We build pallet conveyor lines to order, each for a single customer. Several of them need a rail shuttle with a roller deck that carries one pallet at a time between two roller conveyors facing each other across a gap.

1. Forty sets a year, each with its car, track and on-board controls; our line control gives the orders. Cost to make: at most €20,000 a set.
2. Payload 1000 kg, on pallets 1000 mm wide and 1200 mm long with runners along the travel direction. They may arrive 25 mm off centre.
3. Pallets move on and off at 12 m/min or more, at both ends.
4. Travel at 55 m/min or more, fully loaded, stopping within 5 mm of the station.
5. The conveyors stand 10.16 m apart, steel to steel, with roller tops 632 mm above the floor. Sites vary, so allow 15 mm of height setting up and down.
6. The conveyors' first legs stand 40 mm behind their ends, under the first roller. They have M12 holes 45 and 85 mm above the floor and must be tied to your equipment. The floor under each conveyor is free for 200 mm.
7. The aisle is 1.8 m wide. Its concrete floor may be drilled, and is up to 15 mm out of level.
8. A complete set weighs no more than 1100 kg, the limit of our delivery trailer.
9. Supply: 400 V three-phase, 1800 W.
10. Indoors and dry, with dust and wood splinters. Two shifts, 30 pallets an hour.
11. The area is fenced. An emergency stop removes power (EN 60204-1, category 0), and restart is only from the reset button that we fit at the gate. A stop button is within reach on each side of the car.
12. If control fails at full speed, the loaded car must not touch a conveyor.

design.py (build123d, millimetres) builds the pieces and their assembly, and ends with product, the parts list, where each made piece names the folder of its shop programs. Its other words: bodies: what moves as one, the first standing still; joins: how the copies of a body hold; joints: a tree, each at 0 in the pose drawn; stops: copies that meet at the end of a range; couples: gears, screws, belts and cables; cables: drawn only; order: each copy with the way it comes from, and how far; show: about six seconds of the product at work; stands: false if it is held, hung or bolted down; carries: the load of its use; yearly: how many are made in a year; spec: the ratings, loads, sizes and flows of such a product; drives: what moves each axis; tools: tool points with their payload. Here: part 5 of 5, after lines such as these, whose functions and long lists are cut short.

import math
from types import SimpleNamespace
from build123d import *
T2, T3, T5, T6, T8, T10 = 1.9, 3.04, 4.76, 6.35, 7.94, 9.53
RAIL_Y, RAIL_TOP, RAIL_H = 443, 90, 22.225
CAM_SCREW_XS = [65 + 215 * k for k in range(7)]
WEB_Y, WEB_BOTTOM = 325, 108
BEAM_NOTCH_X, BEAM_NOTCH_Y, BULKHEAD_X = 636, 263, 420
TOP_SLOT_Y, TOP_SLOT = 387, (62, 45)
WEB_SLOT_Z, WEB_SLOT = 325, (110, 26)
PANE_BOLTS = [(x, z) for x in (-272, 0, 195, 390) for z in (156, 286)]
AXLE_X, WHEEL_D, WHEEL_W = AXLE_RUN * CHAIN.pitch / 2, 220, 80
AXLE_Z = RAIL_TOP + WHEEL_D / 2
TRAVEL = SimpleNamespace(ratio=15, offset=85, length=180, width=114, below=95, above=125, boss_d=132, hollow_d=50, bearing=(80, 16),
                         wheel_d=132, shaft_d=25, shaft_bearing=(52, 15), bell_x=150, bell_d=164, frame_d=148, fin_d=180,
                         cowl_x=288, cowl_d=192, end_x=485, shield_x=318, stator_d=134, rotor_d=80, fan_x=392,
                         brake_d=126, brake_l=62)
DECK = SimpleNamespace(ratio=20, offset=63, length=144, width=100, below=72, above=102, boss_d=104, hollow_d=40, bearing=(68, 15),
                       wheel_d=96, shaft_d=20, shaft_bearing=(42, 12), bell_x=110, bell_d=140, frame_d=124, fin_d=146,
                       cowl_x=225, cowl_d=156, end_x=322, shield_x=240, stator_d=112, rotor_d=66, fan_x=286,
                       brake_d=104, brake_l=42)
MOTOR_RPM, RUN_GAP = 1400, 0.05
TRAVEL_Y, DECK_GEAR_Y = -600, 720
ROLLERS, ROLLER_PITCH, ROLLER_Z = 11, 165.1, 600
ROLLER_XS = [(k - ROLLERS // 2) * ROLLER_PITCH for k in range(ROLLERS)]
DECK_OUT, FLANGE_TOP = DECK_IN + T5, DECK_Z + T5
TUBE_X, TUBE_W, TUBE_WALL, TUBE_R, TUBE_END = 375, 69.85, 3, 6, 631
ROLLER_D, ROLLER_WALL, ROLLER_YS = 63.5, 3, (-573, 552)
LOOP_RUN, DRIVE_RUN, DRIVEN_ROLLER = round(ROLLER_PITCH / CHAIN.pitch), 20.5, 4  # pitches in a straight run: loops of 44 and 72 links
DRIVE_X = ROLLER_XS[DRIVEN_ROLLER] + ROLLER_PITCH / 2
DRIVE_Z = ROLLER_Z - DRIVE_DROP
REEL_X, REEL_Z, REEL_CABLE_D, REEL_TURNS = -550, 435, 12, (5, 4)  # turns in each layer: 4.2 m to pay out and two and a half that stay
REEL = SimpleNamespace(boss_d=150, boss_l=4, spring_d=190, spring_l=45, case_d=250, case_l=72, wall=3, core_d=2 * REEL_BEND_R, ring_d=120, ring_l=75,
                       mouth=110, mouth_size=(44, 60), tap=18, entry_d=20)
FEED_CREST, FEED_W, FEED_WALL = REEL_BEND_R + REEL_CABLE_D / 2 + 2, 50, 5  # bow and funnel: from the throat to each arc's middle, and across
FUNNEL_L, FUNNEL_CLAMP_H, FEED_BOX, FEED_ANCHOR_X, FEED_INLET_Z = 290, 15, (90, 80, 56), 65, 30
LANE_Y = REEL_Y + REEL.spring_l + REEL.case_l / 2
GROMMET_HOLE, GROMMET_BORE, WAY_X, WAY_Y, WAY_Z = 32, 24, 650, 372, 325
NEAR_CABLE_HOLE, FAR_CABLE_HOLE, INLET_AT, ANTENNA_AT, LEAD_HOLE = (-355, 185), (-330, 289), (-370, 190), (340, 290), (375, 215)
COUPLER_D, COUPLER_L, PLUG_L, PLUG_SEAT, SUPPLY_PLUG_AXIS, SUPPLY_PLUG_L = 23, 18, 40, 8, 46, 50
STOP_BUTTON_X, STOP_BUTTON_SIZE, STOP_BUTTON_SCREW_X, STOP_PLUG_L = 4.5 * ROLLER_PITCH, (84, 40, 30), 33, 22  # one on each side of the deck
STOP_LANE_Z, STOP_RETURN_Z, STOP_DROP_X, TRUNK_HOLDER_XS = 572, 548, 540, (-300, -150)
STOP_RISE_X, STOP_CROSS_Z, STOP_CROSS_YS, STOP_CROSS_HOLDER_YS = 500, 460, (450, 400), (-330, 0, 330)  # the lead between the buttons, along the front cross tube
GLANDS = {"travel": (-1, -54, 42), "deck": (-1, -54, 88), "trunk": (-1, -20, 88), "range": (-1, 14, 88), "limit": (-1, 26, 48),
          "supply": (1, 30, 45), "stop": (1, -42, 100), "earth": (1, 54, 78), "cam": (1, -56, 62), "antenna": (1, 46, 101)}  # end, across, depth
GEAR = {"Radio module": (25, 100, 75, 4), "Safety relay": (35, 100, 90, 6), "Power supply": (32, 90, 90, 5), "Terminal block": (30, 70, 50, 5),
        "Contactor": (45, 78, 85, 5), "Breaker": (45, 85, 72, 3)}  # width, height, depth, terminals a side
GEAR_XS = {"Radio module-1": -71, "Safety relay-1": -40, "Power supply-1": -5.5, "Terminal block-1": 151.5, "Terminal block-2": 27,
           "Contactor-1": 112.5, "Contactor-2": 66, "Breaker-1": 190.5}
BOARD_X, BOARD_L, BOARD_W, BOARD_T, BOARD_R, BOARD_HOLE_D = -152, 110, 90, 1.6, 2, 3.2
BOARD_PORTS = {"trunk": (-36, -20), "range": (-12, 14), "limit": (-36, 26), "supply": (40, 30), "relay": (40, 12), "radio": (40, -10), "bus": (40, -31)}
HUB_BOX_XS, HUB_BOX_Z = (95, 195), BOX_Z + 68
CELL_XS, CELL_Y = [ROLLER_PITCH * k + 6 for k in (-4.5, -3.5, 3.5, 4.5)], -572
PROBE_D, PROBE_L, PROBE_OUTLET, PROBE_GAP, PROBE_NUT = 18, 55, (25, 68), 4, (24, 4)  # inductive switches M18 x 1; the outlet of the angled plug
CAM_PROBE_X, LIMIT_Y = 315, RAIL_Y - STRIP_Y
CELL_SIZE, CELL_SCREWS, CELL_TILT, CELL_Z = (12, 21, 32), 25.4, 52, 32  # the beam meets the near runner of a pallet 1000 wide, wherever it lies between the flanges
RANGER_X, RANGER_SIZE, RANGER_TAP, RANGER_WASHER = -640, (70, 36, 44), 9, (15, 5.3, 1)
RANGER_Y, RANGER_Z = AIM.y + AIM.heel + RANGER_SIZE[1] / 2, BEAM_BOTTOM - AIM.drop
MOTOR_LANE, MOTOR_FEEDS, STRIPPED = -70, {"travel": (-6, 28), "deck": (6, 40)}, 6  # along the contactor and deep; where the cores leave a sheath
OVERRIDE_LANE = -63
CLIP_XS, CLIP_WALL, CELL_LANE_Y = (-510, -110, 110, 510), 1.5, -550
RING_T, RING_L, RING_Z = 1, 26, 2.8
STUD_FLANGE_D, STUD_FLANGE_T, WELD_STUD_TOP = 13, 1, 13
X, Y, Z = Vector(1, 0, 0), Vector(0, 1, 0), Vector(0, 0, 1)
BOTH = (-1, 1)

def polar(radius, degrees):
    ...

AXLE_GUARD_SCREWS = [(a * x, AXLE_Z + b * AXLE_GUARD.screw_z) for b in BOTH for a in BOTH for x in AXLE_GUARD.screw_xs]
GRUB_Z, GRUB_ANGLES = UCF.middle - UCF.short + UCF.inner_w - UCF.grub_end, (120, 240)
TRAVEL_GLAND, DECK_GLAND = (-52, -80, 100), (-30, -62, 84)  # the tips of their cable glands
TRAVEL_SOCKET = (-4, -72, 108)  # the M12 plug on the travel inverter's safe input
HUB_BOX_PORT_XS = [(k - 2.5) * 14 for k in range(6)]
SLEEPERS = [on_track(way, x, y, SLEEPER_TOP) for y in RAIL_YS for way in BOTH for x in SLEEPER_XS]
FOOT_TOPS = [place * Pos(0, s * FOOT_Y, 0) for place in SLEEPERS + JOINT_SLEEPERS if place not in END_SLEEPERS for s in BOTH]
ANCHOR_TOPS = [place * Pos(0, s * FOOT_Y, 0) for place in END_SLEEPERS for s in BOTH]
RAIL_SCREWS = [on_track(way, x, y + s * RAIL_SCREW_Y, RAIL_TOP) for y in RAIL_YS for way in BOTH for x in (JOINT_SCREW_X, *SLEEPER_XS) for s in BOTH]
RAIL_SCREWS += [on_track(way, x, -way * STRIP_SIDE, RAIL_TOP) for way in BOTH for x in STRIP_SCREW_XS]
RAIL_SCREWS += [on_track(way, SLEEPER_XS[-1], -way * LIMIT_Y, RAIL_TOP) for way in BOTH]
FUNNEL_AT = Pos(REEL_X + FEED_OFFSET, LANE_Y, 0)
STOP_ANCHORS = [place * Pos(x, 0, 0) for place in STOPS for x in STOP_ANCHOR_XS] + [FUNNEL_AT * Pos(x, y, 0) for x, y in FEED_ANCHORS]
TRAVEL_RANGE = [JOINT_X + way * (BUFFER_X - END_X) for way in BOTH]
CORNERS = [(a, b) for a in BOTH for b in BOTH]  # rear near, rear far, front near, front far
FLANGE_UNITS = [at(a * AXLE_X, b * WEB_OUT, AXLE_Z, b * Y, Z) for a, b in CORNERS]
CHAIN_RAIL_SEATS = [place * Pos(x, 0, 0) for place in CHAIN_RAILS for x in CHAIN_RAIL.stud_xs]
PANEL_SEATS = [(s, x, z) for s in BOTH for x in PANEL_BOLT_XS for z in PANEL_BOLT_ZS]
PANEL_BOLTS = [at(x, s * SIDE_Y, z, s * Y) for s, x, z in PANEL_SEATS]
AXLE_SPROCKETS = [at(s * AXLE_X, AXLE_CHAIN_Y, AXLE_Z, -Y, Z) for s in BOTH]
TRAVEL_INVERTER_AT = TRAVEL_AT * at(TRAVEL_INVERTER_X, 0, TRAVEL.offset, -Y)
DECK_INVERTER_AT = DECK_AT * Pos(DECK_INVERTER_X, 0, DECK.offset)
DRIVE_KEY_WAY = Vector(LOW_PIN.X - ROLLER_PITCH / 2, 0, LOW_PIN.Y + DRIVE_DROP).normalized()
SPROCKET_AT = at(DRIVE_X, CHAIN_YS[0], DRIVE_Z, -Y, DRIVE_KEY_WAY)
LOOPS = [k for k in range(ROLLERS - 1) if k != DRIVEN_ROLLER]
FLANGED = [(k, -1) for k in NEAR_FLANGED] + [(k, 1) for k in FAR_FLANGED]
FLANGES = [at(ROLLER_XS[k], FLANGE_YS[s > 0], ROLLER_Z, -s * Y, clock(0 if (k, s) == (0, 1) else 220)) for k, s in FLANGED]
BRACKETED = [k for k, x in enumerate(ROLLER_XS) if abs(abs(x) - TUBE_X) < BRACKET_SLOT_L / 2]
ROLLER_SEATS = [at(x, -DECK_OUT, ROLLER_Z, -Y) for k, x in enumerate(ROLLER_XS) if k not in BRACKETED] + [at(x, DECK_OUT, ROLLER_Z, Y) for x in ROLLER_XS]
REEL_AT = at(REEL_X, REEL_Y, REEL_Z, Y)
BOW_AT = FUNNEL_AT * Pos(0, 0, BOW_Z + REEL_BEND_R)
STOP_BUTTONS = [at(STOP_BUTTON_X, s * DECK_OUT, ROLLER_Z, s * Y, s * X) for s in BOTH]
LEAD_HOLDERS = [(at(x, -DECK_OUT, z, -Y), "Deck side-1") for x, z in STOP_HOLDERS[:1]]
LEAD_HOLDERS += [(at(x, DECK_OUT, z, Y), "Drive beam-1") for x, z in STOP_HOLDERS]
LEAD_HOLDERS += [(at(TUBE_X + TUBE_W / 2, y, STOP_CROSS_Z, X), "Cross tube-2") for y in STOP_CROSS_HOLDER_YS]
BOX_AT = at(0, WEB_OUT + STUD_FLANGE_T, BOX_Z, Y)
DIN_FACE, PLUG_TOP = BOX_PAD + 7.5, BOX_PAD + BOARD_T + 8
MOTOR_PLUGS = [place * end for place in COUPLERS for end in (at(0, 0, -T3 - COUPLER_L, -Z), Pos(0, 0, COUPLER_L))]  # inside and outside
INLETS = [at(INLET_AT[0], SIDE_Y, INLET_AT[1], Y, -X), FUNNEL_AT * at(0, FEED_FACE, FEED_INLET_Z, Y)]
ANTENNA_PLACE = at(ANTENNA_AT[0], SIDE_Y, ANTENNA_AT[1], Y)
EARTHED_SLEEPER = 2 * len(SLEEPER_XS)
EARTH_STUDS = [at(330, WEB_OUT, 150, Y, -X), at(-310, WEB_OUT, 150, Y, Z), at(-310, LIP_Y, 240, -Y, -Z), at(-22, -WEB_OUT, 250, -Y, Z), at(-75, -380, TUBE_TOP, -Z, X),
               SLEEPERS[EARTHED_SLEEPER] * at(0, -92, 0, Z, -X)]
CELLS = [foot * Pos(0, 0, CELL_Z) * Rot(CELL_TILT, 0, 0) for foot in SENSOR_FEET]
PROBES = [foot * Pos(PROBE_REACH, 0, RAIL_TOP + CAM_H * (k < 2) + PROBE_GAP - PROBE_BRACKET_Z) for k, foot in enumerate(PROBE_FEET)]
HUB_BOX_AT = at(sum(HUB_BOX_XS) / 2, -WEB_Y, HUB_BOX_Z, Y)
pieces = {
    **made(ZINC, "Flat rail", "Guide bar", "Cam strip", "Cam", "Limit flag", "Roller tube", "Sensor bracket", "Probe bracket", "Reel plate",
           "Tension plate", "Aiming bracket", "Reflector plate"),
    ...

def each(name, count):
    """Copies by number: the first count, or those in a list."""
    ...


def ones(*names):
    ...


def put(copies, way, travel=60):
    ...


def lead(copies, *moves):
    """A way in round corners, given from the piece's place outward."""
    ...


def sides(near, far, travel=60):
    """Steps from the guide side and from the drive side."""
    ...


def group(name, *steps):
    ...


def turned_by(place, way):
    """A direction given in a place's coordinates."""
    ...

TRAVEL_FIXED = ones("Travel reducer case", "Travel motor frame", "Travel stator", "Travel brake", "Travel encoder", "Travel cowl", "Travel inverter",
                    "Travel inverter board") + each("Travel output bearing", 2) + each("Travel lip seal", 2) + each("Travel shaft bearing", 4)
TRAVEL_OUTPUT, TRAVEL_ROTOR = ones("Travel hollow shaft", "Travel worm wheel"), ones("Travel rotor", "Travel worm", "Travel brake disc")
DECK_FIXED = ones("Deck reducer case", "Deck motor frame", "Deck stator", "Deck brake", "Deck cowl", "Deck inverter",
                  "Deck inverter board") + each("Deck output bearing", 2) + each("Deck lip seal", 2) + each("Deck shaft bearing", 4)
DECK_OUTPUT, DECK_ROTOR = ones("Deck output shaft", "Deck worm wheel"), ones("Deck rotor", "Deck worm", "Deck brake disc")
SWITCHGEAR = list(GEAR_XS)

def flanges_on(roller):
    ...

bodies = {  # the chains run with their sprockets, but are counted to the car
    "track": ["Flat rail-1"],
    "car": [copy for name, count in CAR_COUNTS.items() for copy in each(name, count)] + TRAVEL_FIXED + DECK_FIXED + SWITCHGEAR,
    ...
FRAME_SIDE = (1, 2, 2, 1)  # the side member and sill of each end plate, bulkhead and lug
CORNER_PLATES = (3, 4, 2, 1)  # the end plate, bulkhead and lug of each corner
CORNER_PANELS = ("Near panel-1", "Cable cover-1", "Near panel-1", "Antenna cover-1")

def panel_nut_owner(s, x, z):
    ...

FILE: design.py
# Each small welded piece, and what it is welded to
WELDED_ON = {
    **{f"Sleeper pad-{n}": f"Sleeper-{n}" for n in range(1, len(SLEEPERS) + 1)},
    **{f"Joint pad-{n}": f"Joint sleeper-{n}" for n in (1, 2)},
    **{f"Stop rib-{n}": f"End stop-{(n + 1) // 2}" for n in range(1, 9)},
    **{f"Stud pad-{n}": f"Side member-{FRAME_SIDE[plate - 1]}" for n, plate in enumerate(CORNER_PLATES, 1)},
    **{f"Panel nut-{n}": panel_nut_owner(*seat) for n, seat in enumerate(PANEL_SEATS, 1)},
    **{f"Wiper nut-{n + 1}": f"End plate-{CORNER_PLATES[n // 3]}" for n in range(12)},
    **{copy: "Drive beam-1" for copy in each("Motor plate nut", 4) + each("Reel plate nut", 2)},
    **{copy: "Side member-1" for copy in each("Box stud", 4) + each("Earth stud", 2)},
    "Earth stud-3": "Cable cover-1", "Earth stud-4": "Side member-2", "Earth stud-5": "Bearer-1", "Earth stud-6": f"Sleeper-{EARTHED_SLEEPER + 1}",
    "Torque pin-1": "Bulkhead-3", "Jack lug-1": "Side member-2", "Jack lug-2": "Side member-1",
    **{copy: "Side member-2" for copy in each("Chain rail stud", len(CHAIN_RAIL_SEATS))},
}


def welded_on(owner, kind=""):
    return [copy for copy, other in WELDED_ON.items() if other == owner and kind in copy]


# Nuts are projection welded and studs are shot on; the other welds are MAG, and the rollers' seams are ground flush. All come before the coat.
joins = [
    *[[owner, copy, "weld"] for copy, owner in WELDED_ON.items()],
    *[[CORNER_PANELS[n // 2], f"Return nut-{n + 1}", "press"] for n in range(8)],
    *[[sheet, copy, "press"] for sheet, nuts in (("Drive beam-1", "Upper guard nut"), ("Lower guard-1", "Lower guard nut")) for copy in each(nuts, 4)],
    *[[copy, "Deck side-1", "clamp"] for copy in each("Edge clip", len(CLIP_XS))],
    *[["Near panel-1" if n < 3 else "Antenna cover-1", f"Cam probe nut-{n}", "press"] for n in range(1, 5)],
    ["Reflector plate-1", "Reflector-1", "glue"],
    *[[owner, f"Lead holder-{n}", "glue"] for n, (_, owner) in enumerate(LEAD_HOLDERS, 1)],
    *[["Side member-2", copy, "glue"] for copy in each("Trunk holder", len(TRUNK_HOLDER_XS))],
    *[[f"Side member-{n}", f"Sill-{n}", "weld"] for n in (1, 2)],
    *[[a, b, "weld"] for n, side in enumerate(FRAME_SIDE, 1) for a, b in (
        (f"Side member-{side}", f"End plate-{n}"), (f"Side member-{side}", f"Bulkhead-{n}"), (f"Sill-{side}", f"Bulkhead-{n}"),
        (f"End plate-{n}", f"Lug-{n}"), (f"End beam-{(n + 1) // 2}", f"End plate-{n}"), (f"End beam-{(n + 1) // 2}", f"Side member-{side}"))],
    ["Wiper bracket-1", "Fin-1", "weld"], ["Wiper bracket-3", "Fin-2", "weld"],
    *[[f"Cross tube-{n}", other, "weld"] for n in (1, 2) for other in (*each("Bearer", 2), *each("Saddle", (2 * n - 1, 2 * n)), f"Side bracket-{n}", f"Collar-{n}")],
    *[[f"Cross tube-{(n + 1) // 2}", f"Tube cap-{n}", "press"] for n in range(1, 5)],
    *[[f"Roller tube-{k}", f"{end}-{k}", "weld"] for k in range(1, ROLLERS + 1) for end in ("Bearing cup", "Sprocket head")],
    *[[f"{end}-{k}", f"Roller bearing outer ring-{2 * k - n}", "press"] for k in range(1, ROLLERS + 1) for n, end in ((1, "Bearing cup"), (0, "Sprocket head"))],
    *[[f"Guide flange-{n}", f"Roller tube-{k + 1}", "clamp"] for n, (k, _) in enumerate(FLANGED, 1)],
    ["Torque arm-1", "Torque bush-1", "press"],
    *[[copy, "Top-hat rail-1", "snap"] for copy in SWITCHGEAR],
]


def hinge(name, place, axis):
    return {"name": name, "type": "hinge", "on": "car", "moves": name, "at": list(place), "axis": list(axis)}


joints = [
    {"name": "travel", "type": "slide", "on": "track", "moves": "car", "at": [0, -RAIL_Y, RAIL_TOP], "axis": list(X), "range": TRAVEL_RANGE,
     "lifts_off": True},
    hinge("drive axle", (-AXLE_X, 0, AXLE_Z), Y),
    hinge("front axle", (AXLE_X, 0, AXLE_Z), Y),
    hinge("travel rotor", (-AXLE_X, TRAVEL_Y, AXLE_Z + TRAVEL.offset), X),
    hinge("deck output", (DRIVE_X, DECK_GEAR_Y, DRIVE_Z), Y),
    hinge("deck rotor", (DRIVE_X, DECK_GEAR_Y, DRIVE_Z + DECK.offset), X),
    *[hinge(f"roller {k + 1}", (x, 0, ROLLER_Z), Y) for k, x in enumerate(ROLLER_XS)],
]

def chained(k, n):
    """Loop n between rollers k + 1 and k + 2; the one nearer the gearmotor drives."""
    driver, follower = (k + 2, k + 1) if k < DRIVEN_ROLLER else (k + 1, k + 2)
    return {"follows": f"roller {follower}", "drive": f"roller {driver}", "between": [f"Sprocket head-{follower}", f"Sprocket head-{driver}"], "belt": f"Roller chain-{n}"}


couples = [
    {"follows": "drive axle", "drive": "travel", "between": ["Plain wheel-1", "Flat rail-1"], "friction": True},
    {"follows": "front axle", "drive": "drive axle", "between": ["Axle sprocket-2", "Axle sprocket-1"], "belt": "Axle chain-1"},
    {"follows": "travel rotor", "drive": "drive axle", "ratio": TRAVEL.ratio, "between": ["Travel worm-1", "Travel worm wheel-1"], "unit": True},
    {"follows": "deck rotor", "drive": "deck output", "ratio": DECK.ratio, "between": ["Deck worm-1", "Deck worm wheel-1"], "unit": True},
    *[{"follows": f"roller {k}", "drive": "deck output", "between": [f"Sprocket head-{k}", "Drive sprocket-1"], "belt": "Drive chain-1"}
      for k in (DRIVEN_ROLLER + 1, DRIVEN_ROLLER + 2)],
    *[chained(k, n) for n, k in sorted(enumerate(LOOPS, 1), key=lambda loop: abs(loop[1] - DRIVEN_ROLLER))],
]


def output_torque(watts, g, efficiency):
    return watts / (MOTOR_RPM * math.pi / 30) * g.ratio * efficiency


TRAVEL_PULL, DECK_TORQUE = output_torque(750, TRAVEL, 0.83) / (WHEEL_D / 2000), output_torque(550, DECK, 0.77)
drives = [
    {"joint": "travel", "by": ["Travel stator-1", "Travel rotor-1"], "rated": round(TRAVEL_PULL), "peak": round(1.5 * TRAVEL_PULL),
     "speed": round(MOTOR_RPM / TRAVEL.ratio / 60 * math.pi * WHEEL_D), "brake": True},
    {"joint": "deck output", "by": ["Deck stator-1", "Deck rotor-1"], "rated": round(DECK_TORQUE), "peak": round(1.5 * DECK_TORQUE),
     "speed": round(MOTOR_RPM / DECK.ratio * 6), "brake": True},  # the brake keeps the pallet on the deck when the car stops hard
]


def roller_steps(k):
    n, near, far = k + 1, 2 * k + 1, 2 * k + 2
    steps = [put(f"Roller tube-{n}", Z), *sides(f"Bearing cup-{n}", f"Sprocket head-{n}")]
    for f in reversed(flanges_on(k)):  # the far flange passes over the tube first
        steps += [put(f"Guide flange-{f}", -Y, 1250 if FLANGED[f - 1][1] > 0 else 80),
                  *[put(f"{name}-{f}", turned_by(FLANGES[f - 1], Y)) for name in ("Flange lock washer", "Flange screw")]]
    rings = [[f"Roller bearing outer ring-{end}", f"Roller bearing inner ring-{end}"] for end in (near, far)]
    return group(f"roller {n}", *steps, put(f"Roller axle-{n}", -Y, 1250), *sides(*rings), *sides(f"Roller spacer-{near}", f"Roller spacer-{far}"))


def sensor_steps(n):
    return group(f"sensor {n}", put(f"Sensor bracket-{n}", Z), put(f"Photocell-{n}", -X), put(each("Photocell screw", (2 * n - 1, 2 * n)), X))


def probe_steps(n):
    return group(f"probe {n}", put(f"Inductive switch-{n}", Z), put(f"Probe nut-{2 * n}", -Z), put(f"Probe bracket-{n}", -Z, 100), put(f"Probe nut-{2 * n - 1}", -Z))


def axle_steps(n):
    return group(f"axle {n}", put(f"Axle-{n}", Z), put(f"Axle sprocket key-{n}", Z), put(f"Axle sprocket-{n}", -Y, 220),
                 put(f"Axle sprocket grub screw-{n}", turned_by(AXLE_SPROCKETS[n - 1], Y), 25))


def bearing_bolt_steps(n):
    """The bolts hang their plate on the web before the axle comes."""
    (end, side), four = CORNERS[n - 1], range(4 * n - 3, 4 * n + 1)
    return [lead(each(name, four), -100 * side * Y, -300 * end * X, 300 * Z) for name in ("Bearing washer", "Bearing bolt")]


def flange_unit_steps(n):
    out, four = CORNERS[n - 1][1] * Y, range(4 * n - 3, 4 * n + 1)
    grubs = [put(f"Bearing grub screw-{2 * n - 1 + k}", turned_by(FLANGE_UNITS[n - 1], Vector(polar(1, a))), 15) for k, a in enumerate(GRUB_ANGLES)]
    return [put([f"Flange unit {ring}-{n}" for ring in ("housing", "outer ring", "inner ring")], out, 380), put(each("Bearing nut", four), out), *grubs]


def wiper_steps(n):
    blocks = [put(f"Long wiper-{n // 2}", -Z)] if n % 2 == 0 else [put(f"Fin-{(n + 1) // 2}", Z, 120), put(each("Short wiper", (n, n + 1)), -Z)]
    return group(f"wiper {n}", put(f"Wiper bracket-{n}", Z), *blocks, *[put(each(name, (2 * n - 1, 2 * n)), Z) for name in ("Block lock washer", "Wiper screw")])


def frame_side_steps(side, plates):
    front, rear = sorted(plates)
    out, member = Y if side == 1 else -Y, f"Side member-{side}"
    ends = [group(f"end plate {n}", put(f"End plate-{n}", Z), put(welded_on(f"End plate-{n}"), -way), put(f"Lug-{n}", out), put(welded_on(f"Lug-{n}"), -out))
            for n, way in ((front, X), (rear, -X))]
    return [*ends, group(f"sill {side}", put(f"Sill-{side}", Z), put(welded_on(f"Sill-{side}"), -out)),
            group(f"frame side {side}", put(member, Z), lead(welded_on(member, "nut"), -20 * out, -300 * Z), put(welded_on(member, "pad"), -Z, 300),
                  put(welded_on(member, "Box") + welded_on(member, "Earth"), out, 200), put(welded_on(member, "Jack") + welded_on(member, "Chain"), -out),
                  put(each("Bulkhead", plates), -Z, 300), *[put("Torque pin-1", out, 200)] * (side == 2),
                  put(f"@sill {side}", out, 200), put(f"@end plate {front}", X), put(f"@end plate {rear}", -X))]


def earthing(numbers, way, travel=60):
    return [put(each(name, numbers), way, travel) for name in ("Earth lug", "Earth nut")]


def both_ends(name, count):
    """The first half of the copies from the rear, the others from the front."""
    return [put(each(name, count // 2), -X), put(each(name, range(count // 2 + 1, count + 1)), X)]


FEET, SUPPORTS = len(FOOT_TOPS), len(FOOT_TOPS + ANCHOR_TOPS)
ALL_SLEEPERS = each("Sleeper", len(SLEEPERS)) + each("Joint sleeper", 2)
NEAR_BOLTS, NEAR_ROLLER_BOLTS = len(PANEL_BOLTS) // 2, ROLLERS - len(BRACKETED)
ANCHORS = each("Rail anchor", len(ANCHOR_TOPS)) + each("Stop anchor", len(STOP_ANCHORS))
order = [
    *[group(copy.lower(), put(copy, Z), *[put(part, Z if "stud" in part else -Z) for part in welded_on(copy)]) for copy in ALL_SLEEPERS],
    put(ANCHORS + each("Foot", FEET), Z, 220), put(each("Levelling nut", SUPPORTS), Z), put([f"@{copy.lower()}" for copy in ALL_SLEEPERS], Z),
    put(each("Foot washer", SUPPORTS), Z), put(each("Foot nut", SUPPORTS), Z),
    put(["Flat rail-1", "Guide bar-1", "Guide bar-2"], Z), put(["Flat rail-2", "Guide bar-3", "Guide bar-4"], Z), put(each("Cam strip", 2) + each("Limit flag", 2), Z),
    put(each("Rail screw", len(RAIL_SCREWS)), Z), put(each("Cam", 2), Z), put(each("Cam screw", 2 * len(CAM_SCREW_XS)), Z),
    put("Feed funnel-1", Z), put(each("Stop nut", (13, 14)), Z), put("Inlet-2", Y), put("Supply plug-2", Y), *earthing([6], Z),

    *frame_side_steps(1, (1, 4)), *frame_side_steps(2, (2, 3)),
    *[steps(n) for steps in (sensor_steps, probe_steps) for n in range(1, 5)], axle_steps(1), axle_steps(2),
    *[wiper_steps(n) for n in range(1, 5)],
    group("control box", put("Control box-1", Y), put(each("Gland", 3) + each("Small gland", 2), -X), put(["Supply gland-1", *each("Small gland", range(3, 7))], X),
          put("Top-hat rail-1", Y, 140), put(each("Top-hat rail screw", 2), Y, 140), put(SWITCHGEAR, Y, 140),
          put("Sensor board-1", Y, 140), put(each("Board screw", 4), Y, 140)),
    group("near panel", put("Near panel-1", -Y), put(each("Return nut", (1, 2)), X), put(each("Return nut", (5, 6)), -X), put("Pane-1", Y),
          put(each("Pane bolt", len(PANE_BOLTS)), -Y), put(each("Pane washer", len(PANE_BOLTS)), Y), put(each("Pane nut", len(PANE_BOLTS)), Y),
          put("Motor coupler-1", -Y), put("Coupler nut-1", Y), put("Motor plug-1", Y),
          put(each("Cam probe nut", 2), Y), put("@probe 1", -Y), put(each("Cam probe screw", 2), -Y)),
    group("cable cover", put("Cable cover-1", Y), put("Earth stud-3", -Y), put(each("Return nut", (3, 4)), X), put(["Motor coupler-2", "Inlet-1"], Y),
          put(["Coupler nut-2", "Inlet nut-1"], -Y), *earthing([3], -Y), put("Motor plug-3", -Y)),
    group("antenna cover", put("Antenna cover-1", Y), put(each("Return nut", (7, 8)), -X), put(each("Cam probe nut", (3, 4)), -Y),
          put(["Antenna-1", "Cover grommet-1"], Y), put("Antenna nut-1", -Y), put("@probe 2", Y), put(each("Cam probe screw", (3, 4)), Y)),
    group("reel", put(ones("Cable reel", "Roller bow"), Y), put("Reel plate-1", -Y), put(each("Reel lock washer", range(3, 7)), -Y), put(each("Reel bolt", range(3, 7)), -Y)),
    *[group(f"jack {n}", put(f"Jack screw-{n}", -X), put(f"Jack nut-{n}", X)) for n in (1, 2)],
    group("rangefinder", put("Aiming bracket-1", Z), put("Rangefinder-1", Y), put(each("Rangefinder washer", 2), -Y), put(each("Rangefinder screw", 2), -Y)),
    group("travel drive", put(TRAVEL_FIXED + TRAVEL_OUTPUT + TRAVEL_ROTOR, Z), put("Torque arm-1", Y), put(each("Arm lock washer", 4), Y),
          put(each("Arm bolt", 4), Y), put("Torque bush-1", Y, 80)),
    *[roller_steps(k) for k in range(ROLLERS)],
    group("drive beam", put("Drive beam-1", Z), put(welded_on("Drive beam-1"), -Y), put(each("Upper guard nut", 4), -Y)),
    group("lower guard", put("Lower guard-1", Z), put(each("Lower guard nut", 4), -Y, 100)),
    group("deck",
          put(each("Cross tube", 2), Z), put(each("Bearer", 2), Z, 100), put("Earth stud-5", -Z, 100), put(each("Saddle", 4), Z, 120),
          put(each("Side bracket", 2), -Y), put(each("Collar", 2), -Y), *sides(each("Tube cap", (1, 3)), each("Tube cap", (2, 4))), *earthing([5], -Z, 100),
          put(["Deck side-1", "@drive beam"], Z, 200), put(each("Saddle washer", 8), Z, 200), put(each("Saddle bolt", 8), Z, 200), put(each("Saddle nut", 8), -Z, 120),
          put([f"@sensor {n}" for n in range(1, 5)], Z, 200), put(each("Sensor bracket screw", 8), Z, 200), put(each("Edge clip", len(CLIP_XS)), Y, 30),
          lead("@lower guard", -15 * Y, 200 * Z), put(each("Lower guard screw", 4), Y),
          put([f"@roller {k + 1}" for k in range(ROLLERS)], Z, 150),
          *sides(each("Roller lock washer", ROLLERS), each("Roller lock washer", range(ROLLERS + 1, 2 * ROLLERS + 1))),
          *sides(each("Roller bolt", NEAR_ROLLER_BOLTS) + each("Bracket bolt", 4), each("Roller bolt", range(NEAR_ROLLER_BOLTS + 1, len(ROLLER_SEATS) + 1))),
          put("Motor plate-1", Y), put(each("Motor plate lock washer", 4), Y), put(each("Motor plate bolt", 4), Y),
          put(DECK_FIXED + DECK_OUTPUT + DECK_ROTOR, Y, 250), put(each("Deck reducer bolt", 4), -Y),
          *[lead(each("Deck reducer nut", pair), 18 * Y, way * 200 * Z) for pair, way in (((1, 3), -1), ((2, 4), 1))],
          put("Sprocket key-1", DRIVE_KEY_WAY, 20), put("Drive sprocket-1", -Y), put("Sprocket grub screw-1", turned_by(SPROCKET_AT, Y), 25),
          {"put": each("Roller chain", len(LOOPS)) + ["Drive chain-1"], "in_place": "threaded"},
          put("Drive guard-1", -Z, 220), put(each("Drive guard screw", 4), -Y), put("Upper guard-1", Z, 160), put(each("Upper guard screw", 4), Y),
          *sides(ones("Stop button", "Lead holder"), ["Stop button-2", *each("Lead holder", (2, 3, 4))], 40), put(each("Lead holder", (5, 6, 7)), X, 40),
          *sides(each("Stop button screw", 2), each("Stop button screw", (3, 4)))),
    group("car",
          put(["@frame side 1", "@frame side 2"], Z), put(each("End beam", 2), Z, 260),
          put(each("Frame grommet", 2), X, 30), put("Frame grommet-3", Y, 30), put("Frame grommet-4", -Y, 30), put("Slot grommet-1", Z, 30),
          put("Web grommet-1", Y, 30), put(each("Bearing plate", 2) + each("Tension plate", 2), -Z, 260),
          put(each("Plate bolt", 2), Y), put(each("Plate bolt", (3, 4)), -Y), *sides(each("Plate nut", 2), each("Plate nut", (3, 4))),
          *[step for n in range(1, 5) for step in bearing_bolt_steps(n)], *[lead(f"@jack {n}", -60 * X, -100 * side * Y, 300 * Z) for n, side in zip((1, 2), BOTH)],
          put(["@axle 1", "@axle 2"], -Y, 1200), *[step for n in range(1, 5) for step in flange_unit_steps(n)],
          lead(each("Axle key", (1, 3)), 15 * Z, -200 * Y), lead(each("Axle key", (2, 4)), 15 * Z, 200 * Y), *sides(each("Guide wheel", 2), each("Plain wheel", 2), 200),
          *[step for name in ("End washer", "Axle lock washer", "Axle bolt") for step in sides(each(name, (1, 3)), each(name, (2, 4)), 100)],
          put("Drive stub-1", -Y), put(each("Stub lock washer", 4), -Y, 100), put(each("Stub bolt", 4), -Y, 100), put("Axle key-5", Z),
          put("@rangefinder", -Z, 100), *[put(each(name, (3, 4)), -Z, 100) for name in ("Rangefinder washer", "Rangefinder screw")],
          put(each("Chain rail", 2), Y), put(each("Chain rail screw", len(CHAIN_RAIL_SEATS)), Y), {"put": ["Axle chain-1"], "in_place": "threaded"},
          *[lead(f"{hand} axle guard-1", 200 * Y, 30 * Z, way * 120 * X, 300 * Z) for hand, way in (("Right", -1), ("Left", 1))],
          put(["Right axle guard-2", "Left axle guard-2"], -Z, 150), put(each("Axle guard screw", len(AXLE_GUARD_SCREWS)), Y, 100),
          put(["Sensor hub-1", *each("Trunk holder", len(TRUNK_HOLDER_XS))], Y, 40), put(each("Hub screw", 2), Y, 40),
          put(["@probe 3", "@probe 4"], -Z, 150), put(each("Limit probe screw", 2), -X), put(each("Limit probe screw", (3, 4)), X),
          put(each("Stud washer", 4), Z), put(each("Deck stud", 4), Z, 250), put(each("Stud nut", 4), Z, 230),
          *[lead(each("Pad nut", pair), -70 * Z, way * 200 * Y) for pair, way in (((1, 3), -1), ((2, 4), 1))],
          *earthing((1, 2), Y, 40), *earthing([4], -Y, 200),
          put("@control box", Y, 200), put(each("Box nut", 4), Y, 200), put(["Box lid-1", "Lid seal-1"], Y), put(each("Lid screw", 4), Y),
          *sides("@near panel", ["@cable cover", "@antenna cover", "Box door-1"], 200),
          *sides(each("Panel bolt", NEAR_BOLTS), each("Panel bolt", range(NEAR_BOLTS + 1, len(PANEL_BOLTS) + 1))),
          *sides(each("Return shim", (1, 2, 5, 6)), each("Return shim", (3, 4, 7, 8))), *both_ends("Return screw", 8), *sides("Motor plug-2", ["Motor plug-4", "Supply plug-1"], 30),
          put(["@wiper 1", "@wiper 2"], -X), put(["@wiper 3", "@wiper 4"], X), *both_ends("Wiper lock washer", 12), *both_ends("Wiper bolt", 12),
          put("@travel drive", -Y, 200), put("End washer-5", -Y), put("Axle lock washer-5", -Y), put("Axle bolt-5", -Y, 80),
          put(each("Stud nut", range(5, 9)), Z, 130), put(each("Stud washer", range(5, 9)), Z, 130), put("@deck", Z, 300),
          put(each("Stud washer", range(9, 13)), Z, 70), put(each("Stud nut", range(9, 13)), Z, 70),
          put("@reel", Y), put(each("Reel lock washer", 2), Y), put(each("Reel bolt", 2), Y)),
    put("@car", Z, 200),
    *[group(f"end stop {n}", put(f"End stop-{n}", Z), put(welded_on(f"End stop-{n}"), way * X, 320), put(f"Buffer-{n}", -way * X), put(f"Buffer nut-{n}", way * X))
      for n, way in enumerate((-1, -1, 1, 1), 1)],
    put([f"@end stop {n}" for n in range(1, 5)], Z), put(each("Stop nut", 12), Z, 360),
    put("Reflector plate-1", X), put(each("Reflector bolt", 2), X), put("Reflector-1", X),
]


def cable(d, *corners, finish="black rubber", on="car"):
    """A cable on one body along straight runs, with bends of a little over three diameters."""
    corners = [Vector(c) for c in corners]
    ways = [(b - a).normalized() for a, b in zip(corners, corners[1:])]
    through = [(corners[0], ways[0])]
    for corner, before, after in zip(corners[1:], ways, ways[1:]):
        cut = 3.2 * d * math.tan(math.radians(before.get_angle(after)) / 2)
        through += [(corner - before * cut, before), (corner + after * cut, after)]
    through.append((corners[-1], ways[-1]))
    return {"d": d, "finish": finish, "through": [via(on, p, way) for p, way in through]}


def via(body, p, way):
    return [body, [round(v, 2) for v in p], [round(v, 3) for v in way]]


def reeling_cable():
    """From the drum's core in two layers, out through the roller bow's throat, and down into the funnel's clamp."""
    d, first, through = REEL_CABLE_D, REEL.spring_l + REEL.wall + REEL_CABLE_D / 2 + 3, []
    quarters = 4 * sum(REEL_TURNS) - 1
    for k in range(quarters):
        layer = k >= 4 * REEL_TURNS[0]
        along = min(k, 4 * REEL_TURNS[0] - 4) / 4 if not layer else REEL_TURNS[0] - 1 - max(k - 4 * REEL_TURNS[0] - 2, 0) / 4
        angle = 180 - 90 * (k - quarters + 1)
        through.append(via("car", point(REEL_AT, *polar(REEL.core_d / 2 + d / 2 + 0.5 + d * layer, angle), first + d * along), turned_by(REEL_AT, Vector(polar(1, angle - 90)))))
    return {"d": d, "finish": "black rubber",
            "through": [*through, via("car", BOW_AT.position, -Z), *[via("track", point(FUNNEL_AT, 0, 0, z), -Z) for z in (FUNNEL_CLAMP_H, FEED_WALL)]]}


def point(place, *xyz):
    return (place * Pos(*xyz)).position


def in_box(u, v, w):
    return point(BOX_AT, u, v, w)


def by_gland(name, u):
    """On the axis of a gland, at u along the box."""
    return in_box(u, *GLANDS[name][1:])


def to_board(name):
    """From a gland's axis down to its plug on the sensor board."""
    u, v = BOARD_PORTS[name]
    return [by_gland(name, BOARD_X + u), in_box(BOARD_X + u, v, PLUG_TOP)]


def terminal(copy, way, side):
    """The floor of a module's terminal; the ways count along the rail from its rear end."""
    width, height, depth, ways = GEAR[copy[:-2]]
    return GEAR_XS[copy] + (way - (ways - 1) / 2) * width / ways, side * (height / 2 - 8), DIN_FACE + depth - 27


def wire(a, b, colour, top, d=2.5, lane=None):
    round_about = [in_box(end[0], lane, top) for end in (a, b) if lane]
    return cable(d, in_box(*a), in_box(*a[:2], top), *round_about, in_box(*b[:2], top), in_box(*b), finish=f"{colour} plastic")


def phases(rear, front, side):
    """Three wires, one over the other, between the middle terminals of two modules."""
    middle = [GEAR[copy[:-2]][3] // 2 for copy in (rear, front)]
    return [wire(terminal(rear, middle[0] + 1 - k, side), terminal(front, middle[1] - 1 + k, side), colour, 94 + 4 * k)
            for k, colour in enumerate(("brown", "black", "grey"))]


def board_port(name, aside=0):
    u, v = BOARD_PORTS[name]
    return BOARD_X + u, v + aside, PLUG_TOP


def lug_lead(n, run):
    """From the barrel of an earth lug, straight on."""
    return [point(EARTH_STUDS[n - 1], RING_L + more, 0, STUD_FLANGE_T + RING_Z) for more in (0, run)]


def crossing(aside, up):
    """From the far side member over the rear axle and through the end beam, aside and up from the grommets' middles."""
    return [(40 - BULKHEAD_X, WAY_Y + aside, WAY_Z + up), (-WAY_X - aside, WAY_Y + aside, WAY_Z + up), (-WAY_X - aside, -WAY_Y - aside, WAY_Z + up)]


def motor_feed(name):
    """From the second contactor's outlets, along the box's wall, to a gland."""
    u, w = GEAR_XS["Contactor-2"] + MOTOR_FEEDS[name][0], MOTOR_FEEDS[name][1]
    return [in_box(u, -GEAR["Contactor"][1] / 2, w), in_box(u, MOTOR_LANE, w), in_box(-100, MOTOR_LANE, w), by_gland(name, -190)]


def branch(name, way, lift, colour):
    """A core from the end of a motor cable's sheath to the terminals."""
    (shift, w), u, v = MOTOR_FEEDS[name], terminal("Terminal block-2", way, -1)[0], -GEAR["Contactor"][1] / 2 - STRIPPED
    corners = ((GEAR_XS["Contactor-2"] + shift, v), (u, v), (u, -GEAR["Terminal block"][1] / 2))
    return cable(2.5, *[in_box(*corner, w + lift) for corner in corners], finish=f"{colour} plastic")


def to_hub(x, y, port):
    """From the near side member's bay, through the slot in its web, to a plug on the hub."""
    plug = point(HUB_BOX_AT, HUB_BOX_PORT_XS[port], 0, 30)
    lane = plug.Y + 16 + 5 * port
    return [(x, y, WEB_SLOT_Z), (x, lane, WEB_SLOT_Z), (plug.X, lane, plug.Z), plug]


def probe_lead(n, run):
    """From an inductive switch's plug, straight on."""
    return [point(PROBES[n - 1], PROBE_OUTLET[0] + more, 0, PROBE_OUTLET[1]) for more in (0, run)]


def stop_lead(n, way):
    """From a stop button's plug, round the next roller bolt, to the lane on its side of the deck."""
    end = STOP_BUTTON_SIZE[0] / 2 + STOP_PLUG_L
    return [point(STOP_BUTTONS[n - 1], way * (end + run), v, w) for run, v, w in ((0, 0, 21), (10, 0, 21), (60, ROLLER_Z - STOP_LANE_Z, 7))]


def stop_crossing(s, x):
    """From the lane on one side of the deck, down at x and in under the deck, to the front cross tube's face; s is the sign of the side's y."""
    side, (inward, along) = s * (DECK_OUT + 7), STOP_CROSS_YS
    return [(x, side, STOP_LANE_Z), (x, side, STOP_CROSS_Z), (x, s * inward, STOP_CROSS_Z), (TUBE_X + TUBE_W / 2 + 7, s * along, STOP_CROSS_Z)]


def cell_cable(n, port):
    """From a pallet photocell along the deck side, under the bearer and through both slots in the side member, to the hub."""
    x, lane = CELL_XS[n] - CELL_SIZE[0] / 2, FLANGE_TOP + 3.7 + 4.5 * (n in (0, 3))
    drop, y = (n - 1.5) * 8, CELL_LANE_Y
    start, turn = [point(CELLS[n], -CELL_SIZE[0] / 2, 0, -CELL_SIZE[2] / 2 - run) for run in (0, 13)]
    row = -TOP_SLOT_Y - 5 * n + 2
    return cable(4, start, turn, (x - math.copysign(30, x), y, lane), (drop, y, lane), (drop, y + 28, lane), (drop, -480, 395),
                 (drop, row, 395), *to_hub(drop, row, port))


TRAVEL_PLUG, DECK_PLUG = point(TRAVEL_INVERTER_AT, *TRAVEL_GLAND), point(DECK_INVERTER_AT, *DECK_GLAND)
PLUG_ENDS = [point(place, 0, 0, PLUG_L - PLUG_SEAT) for place in MOTOR_PLUGS]
CAM_SOCKET, SUPPLY_OUTLET = point(TRAVEL_INVERTER_AT, *TRAVEL_SOCKET), point(INLETS[0], SUPPLY_PLUG_L, 0, SUPPLY_PLUG_AXIS)
CAM_TERMINAL, ANTENNA_SOCKET = terminal("Terminal block-2", 3, -1), terminal("Radio module-1", 0, 1)
STOP_OUTLET, STOP_TERMINAL, TRUNK_Y, SUPPLY_LANE = stop_lead(2, 1)[0], terminal("Safety relay-1", 3, -1), 7 - WEB_Y, (440, 128)
RANGER_PLUG = Vector(RANGER_X, RANGER_Y + RANGER_SIZE[1] / 2, RANGER_Z)

EARTH_TERMINAL, BREAKER_SIDE = terminal("Terminal block-1", 2, 1), GEAR_XS["Breaker-1"] + GEAR["Breaker"][0] / 2
SUPPLY_EARTH = [by_gland("supply", BREAKER_SIDE + STRIPPED), *[in_box(u, v, GLANDS["supply"][2]) for u, v in (
    (BREAKER_SIDE + STRIPPED, 56), (GEAR_XS["Terminal block-1"] - 6, 56), (GEAR_XS["Terminal block-1"] - 6, GEAR["Terminal block"][1] / 2))]]
SUPPLY_SIGNALS = [by_gland("supply", BREAKER_SIDE + STRIPPED), *[in_box(u, v, GLANDS["supply"][2] - 5) for u, v in (
    (BREAKER_SIDE + STRIPPED, 62), (GEAR_XS["Terminal block-1"] - 12, 62), (GEAR_XS["Terminal block-1"] - 12, GEAR["Terminal block"][1] / 2))]]
EARTH_GREEN = "#78b41e"
EARTH_WIRE = f"{EARTH_GREEN} plastic"

# Rails
#   400 V, three phases, 10 A: the plant > inlet on the feed funnel > reeling cable (4 x 1.5 and 10 x 0.34) > slip rings > inlet on the car > breaker
#   > contactor 1 > contactor 2 > both inverters.
#   24 V, 2.5 A: two phases behind the breaker > power supply > safety relay, radio module and, through its fuse, the sensor board.
#   Earth: funnel > track; inlet > terminals 1 > chassis > cable cover and deck; terminals 1 > top-hat rail and box > terminals 2 > power supply and motor cables.
# Loads
#   Travel motor, 2 A, 3 A at peak: its own inverter, fed by a hybrid cable (4 x 1.5, a bus pair, 4 signal cores) through the rear end beam and a coupler.
#   Deck motor, 1.6 A: its own inverter, by a second hybrid cable and coupler. Both brakes and the encoder are wired to their inverters inside the units.
#   Both fans turn with their rotors. The radio module is the bus master; the plant's orders reach it by the antenna on the far side and a coaxial lead.
# Stops
#   The rangefinder places the car. Its stations lie 30 short of the buffers, where the deck's end is 145 from the fixed conveyor and the pallet bridges 250 from
#   roller to roller. The loaded car at full speed (870 J) uses 60 to 75 of the buffers' stroke of 105; at the stroke's end the deck is still 10 from the conveyor.
#   Cam switches, two channels each, fed by the travel inverter: the near one straight to its safe input, the far one by terminals 2 and the hybrid cable.
#   From the start of a cam, 1300 before the buffers, the inverter ramps down to creep; if its encoder shows otherwise it drops the brake, which needs 750.
#   Final limits, two channels each, 15 before the buffers: the near one by hub and trunk, the far one by its own cable > sensor board > safety relay.
#   They stop a car that creeps past its station, at 3 m/min, within 10; a faster one is for the cam switches, and last for the buffers.
#   Both stop buttons, in one two-channel loop > safety relay. The plant's gate and stop buttons: four cores of the reeling cable > terminals 1 > safety relay.
#   Safety relay > both contactors' coils; the inverters lose power and the brakes fall in. It tells the radio module its state.
#   It closes again only on a pulse from the reset button at the plant's gate (two cores of the reeling cable), in series with both contactors' mirror contacts.
#   Override: a spring-return key switch beside that button, two channels > four more cores of the reeling cable > terminals 1 > the relay's fifth input.
#   No mirror contact lies in this loop. While the key is held, for 30 s at most, it stands in for the one open final limit; gate and stop buttons stay in force.
#   A reset pulse then closes the contactors. The relay tells the radio module, which lets the car run only away from that end; the cam switch keeps it to creep.
#   With no power, the lever under the travel motor's cowl lifts the brake while it is held, and the car can be pushed.
# A sheathed cable ends at one place on its module, where its live cores would fan out to their terminals
cables = [
    reeling_cable(),
    cable(REEL_CABLE_D, point(REEL_AT, 0, 0, -T6 - 14), (REEL_X, SUPPLY_OUTLET.Y, REEL_Z), (SUPPLY_OUTLET.X - 50, SUPPLY_OUTLET.Y, REEL_Z - 20), SUPPLY_OUTLET - 50 * X,
          SUPPLY_OUTLET),
    cable(REEL_CABLE_D, point(INLETS[0], 0, 0, -20), (INLET_AT[0], SUPPLY_LANE[0], INLET_AT[1]), (-300, *SUPPLY_LANE), (320, *SUPPLY_LANE), by_gland("supply", 320),
          by_gland("supply", BREAKER_SIDE)),
    cable(9, *motor_feed("travel"), by_gland("travel", -290), *crossing(0, -5), (NEAR_CABLE_HOLE[0], -WAY_Y, WAY_Z - 5),
          (NEAR_CABLE_HOLE[0], -WAY_Y, NEAR_CABLE_HOLE[1]), PLUG_ENDS[0]),
    cable(9, PLUG_ENDS[1], PLUG_ENDS[1] - 12 * Y, TRAVEL_PLUG - 33 * Z, TRAVEL_PLUG),
    cable(9, *motor_feed("deck"), by_gland("deck", FAR_CABLE_HOLE[0]), PLUG_ENDS[2]),
    cable(9, PLUG_ENDS[3], (FAR_CABLE_HOLE[0], DECK_PLUG.Y + 32, FAR_CABLE_HOLE[1]), DECK_PLUG + Y * 32 - Z * 70, DECK_PLUG + Y * 32, DECK_PLUG),
    cable(4, *stop_lead(1, 1), *stop_crossing(-1, STOP_DROP_X), *stop_crossing(1, STOP_RISE_X)[::-1], *stop_lead(2, -1)[::-1]),
    cable(4, STOP_OUTLET, STOP_OUTLET + 16 * X, *[(x, DECK_OUT + 7, STOP_RETURN_Z) for x in (STOP_OUTLET.X + 16, STOP_DROP_X)], (STOP_DROP_X, DECK_OUT + 7, 470),
          (LEAD_HOLE[0], 540, 300), *[(LEAD_HOLE[0], y, LEAD_HOLE[1] + 4) for y in (540, 460)],
          by_gland("stop", 300), by_gland("stop", STOP_TERMINAL[0]), in_box(*STOP_TERMINAL)),
    cable(5, point(ANTENNA_PLACE, 0, 0, -22), point(ANTENNA_PLACE, 0, 0, -45), by_gland("antenna", ANTENNA_AT[0]), by_gland("antenna", ANTENNA_SOCKET[0]),
          in_box(*ANTENNA_SOCKET)),
    cable(9, *to_board("trunk")[::-1], by_gland("trunk", -280), *crossing(5, 5)[:2], (-WAY_X - 5, -270, WAY_Z + 5), (TRUNK_HOLDER_XS[0] - 30, TRUNK_Y, HUB_BOX_Z),
          (HUB_BOX_XS[0] - 10, TRUNK_Y, HUB_BOX_Z)),
    cable(5, *to_board("range")[::-1], by_gland("range", -280), *crossing(-5, 5)[:2], *[(RANGER_PLUG.X, RANGER_PLUG.Y + 25, z) for z in (WAY_Z + 5, RANGER_PLUG.Z)],
          RANGER_PLUG),
    cable(4, *probe_lead(1, 12), (CAM_SOCKET.X, CAM_SOCKET.Y, probe_lead(1, 0)[0].Z), CAM_SOCKET),
    cable(4, *probe_lead(2, 16), (LEAD_HOLE[0], probe_lead(2, 16)[1].Y, LEAD_HOLE[1] - 4), (LEAD_HOLE[0], 410, LEAD_HOLE[1] - 4), by_gland("cam", 330),
          by_gland("cam", CAM_TERMINAL[0]), in_box(*CAM_TERMINAL[:2], GLANDS["cam"][2]), in_box(*CAM_TERMINAL)),
    cable(4, *probe_lead(3, 20), (probe_lead(3, 20)[1].X, -LIMIT_Y, WEB_SLOT_Z), *to_hub(35, -LIMIT_Y, 5)),
    cable(4, *probe_lead(4, 20), by_gland("limit", -335), *to_board("limit")),
    *[cell_cable(n, n) for n in range(4)],
    *phases("Contactor-1", "Breaker-1", -1), *phases("Contactor-2", "Contactor-1", 1),
    wire(terminal("Contactor-1", 1, -1), terminal("Power supply-1", 3, -1), "grey", 112),
    wire(terminal("Contactor-1", 2, -1), terminal("Power supply-1", 2, -1), "black", 115),
    wire(terminal("Power supply-1", 0, 1), terminal("Safety relay-1", 3, 1), "red", 98, 2),
    wire(terminal("Power supply-1", 2, 1), terminal("Safety relay-1", 2, 1), "blue", 106, 2),
    wire(terminal("Power supply-1", 1, 1), terminal("Radio module-1", 2, 1), "red", 110, 2),
    wire(terminal("Power supply-1", 3, 1), terminal("Radio module-1", 1, 1), "blue", 114, 2),
    wire(terminal("Radio module-1", 2, 1), board_port("supply", -2), "red", 86, 2),
    wire(terminal("Radio module-1", 1, 1), board_port("supply", 2), "blue", 90, 2),
    wire(terminal("Safety relay-1", 5, -1), terminal("Contactor-2", 0, -1), "red", 106, 2),
    wire(terminal("Safety relay-1", 4, -1), terminal("Contactor-1", 0, -1), "red", 109, 2),
    wire(terminal("Contactor-1", 0, 1), terminal("Contactor-2", 0, 1), "blue", 106, 2),
    wire(terminal("Contactor-2", 0, 1), terminal("Power supply-1", 4, 1), "blue", 96, 2),
    wire(terminal("Safety relay-1", 5, 1), terminal("Contactor-2", 4, 1), "white", 112, 2),  # feedback and reset loop
    wire(terminal("Contactor-2", 4, -1), terminal("Contactor-1", 4, -1), "white", 103, 2),
    wire(terminal("Contactor-1", 4, 1), terminal("Terminal block-1", 3, 1), "white", 92, 2),
    wire(terminal("Terminal block-1", 0, 1), terminal("Safety relay-1", 4, 1), "yellow", 114, 4),  # the plant's stop loop, and the reset's way back
    wire(terminal("Terminal block-1", 1, -1), terminal("Safety relay-1", 2, -1), "orange", 108, 3, OVERRIDE_LANE),  # the override key's two channels

    wire(terminal("Safety relay-1", 1, -1), terminal("Radio module-1", 2, -1), "orange", 110, 2),  # override in force
    cable(3, *SUPPLY_SIGNALS, finish="yellow plastic"),
    wire(board_port("relay"), terminal("Safety relay-1", 0, -1), "yellow", 104, 4),  # final limits
    wire(terminal("Safety relay-1", 1, 1), terminal("Radio module-1", 3, 1), "white", 94, 2),  # the relay's state
    wire(terminal("Radio module-1", 0, -1), board_port("radio"), "grey", 90, 4),
    wire(terminal("Radio module-1", 1, -1), board_port("bus"), "purple", 96, 3),
    wire(terminal("Radio module-1", 3, -1), terminal("Terminal block-2", 4, -1), "purple", 102, 3),
    *[branch(name, *core) for k, name in enumerate(MOTOR_FEEDS) for core in ((k, -1.5, EARTH_GREEN), (3 + k, 1.5, "purple"))],
    wire(terminal("Terminal block-2", 2, -1), terminal("Power supply-1", 4, -1), EARTH_GREEN, 94),
    cable(3, *SUPPLY_EARTH, finish=EARTH_WIRE),
    cable(4, in_box(*EARTH_TERMINAL), in_box(*EARTH_TERMINAL[:2], GLANDS["earth"][2]), by_gland("earth", EARTH_TERMINAL[0]), by_gland("earth", 272),
          *lug_lead(1, 32)[::-1], finish=EARTH_WIRE),
    cable(4, *lug_lead(2, 18), *lug_lead(3, 18)[::-1], finish=EARTH_WIRE),
    cable(4, *lug_lead(4, 16), (-22, -380, 292), *lug_lead(5, 27)[::-1], finish=EARTH_WIRE),
    cable(4, *lug_lead(6, 45), (lug_lead(6, 45)[1].X, 590, 4), (lug_lead(6, 45)[1].X, LANE_Y - 70, 4), point(FUNNEL_AT, 30, -55, 12), point(FUNNEL_AT, 30, -FEED_W / 2, 12),
          finish=EARTH_WIRE, on="track"),
]

product = {
    "name": "Rail shuttle with roller deck",
    "yearly": 40,
    "pieces": pieces,
    "bodies": bodies,
    "joins": joins,
    "joints": joints,
    "stops": [{"joint": "travel", "at": end, "between": pair} for end, pair in zip(TRAVEL_RANGE, (["End plate-3", "Buffer-1"], ["End plate-1", "Buffer-4"]))],
    "couples": couples,
    "drives": drives,
    "tools": [{"on": "Roller axle-6", "at": [0, 0, ROLLER_Z + ROLLER_D / 2], "payload_kg": 1000}],
    "carries": [{"on": each("Roller tube", range(3, 10)), "newtons": 9810}],
    "cables": cables,
    "order": order,
    # It stands on its feet inside the plant's fence. The anchors of the last sleepers, the end stops and the feed funnel are bonded into the floor as well
    "stands": True,
    "show": [{"move": {"deck output": 420}, "seconds": 1, "steady": True}, {"move": {"travel": 1000}, "seconds": 4.2},
             {"move": {"deck output": 0}, "seconds": 1, "steady": True}],
    "spec": {"grams": 985000, "volts": 400, "watts": 1800},
}
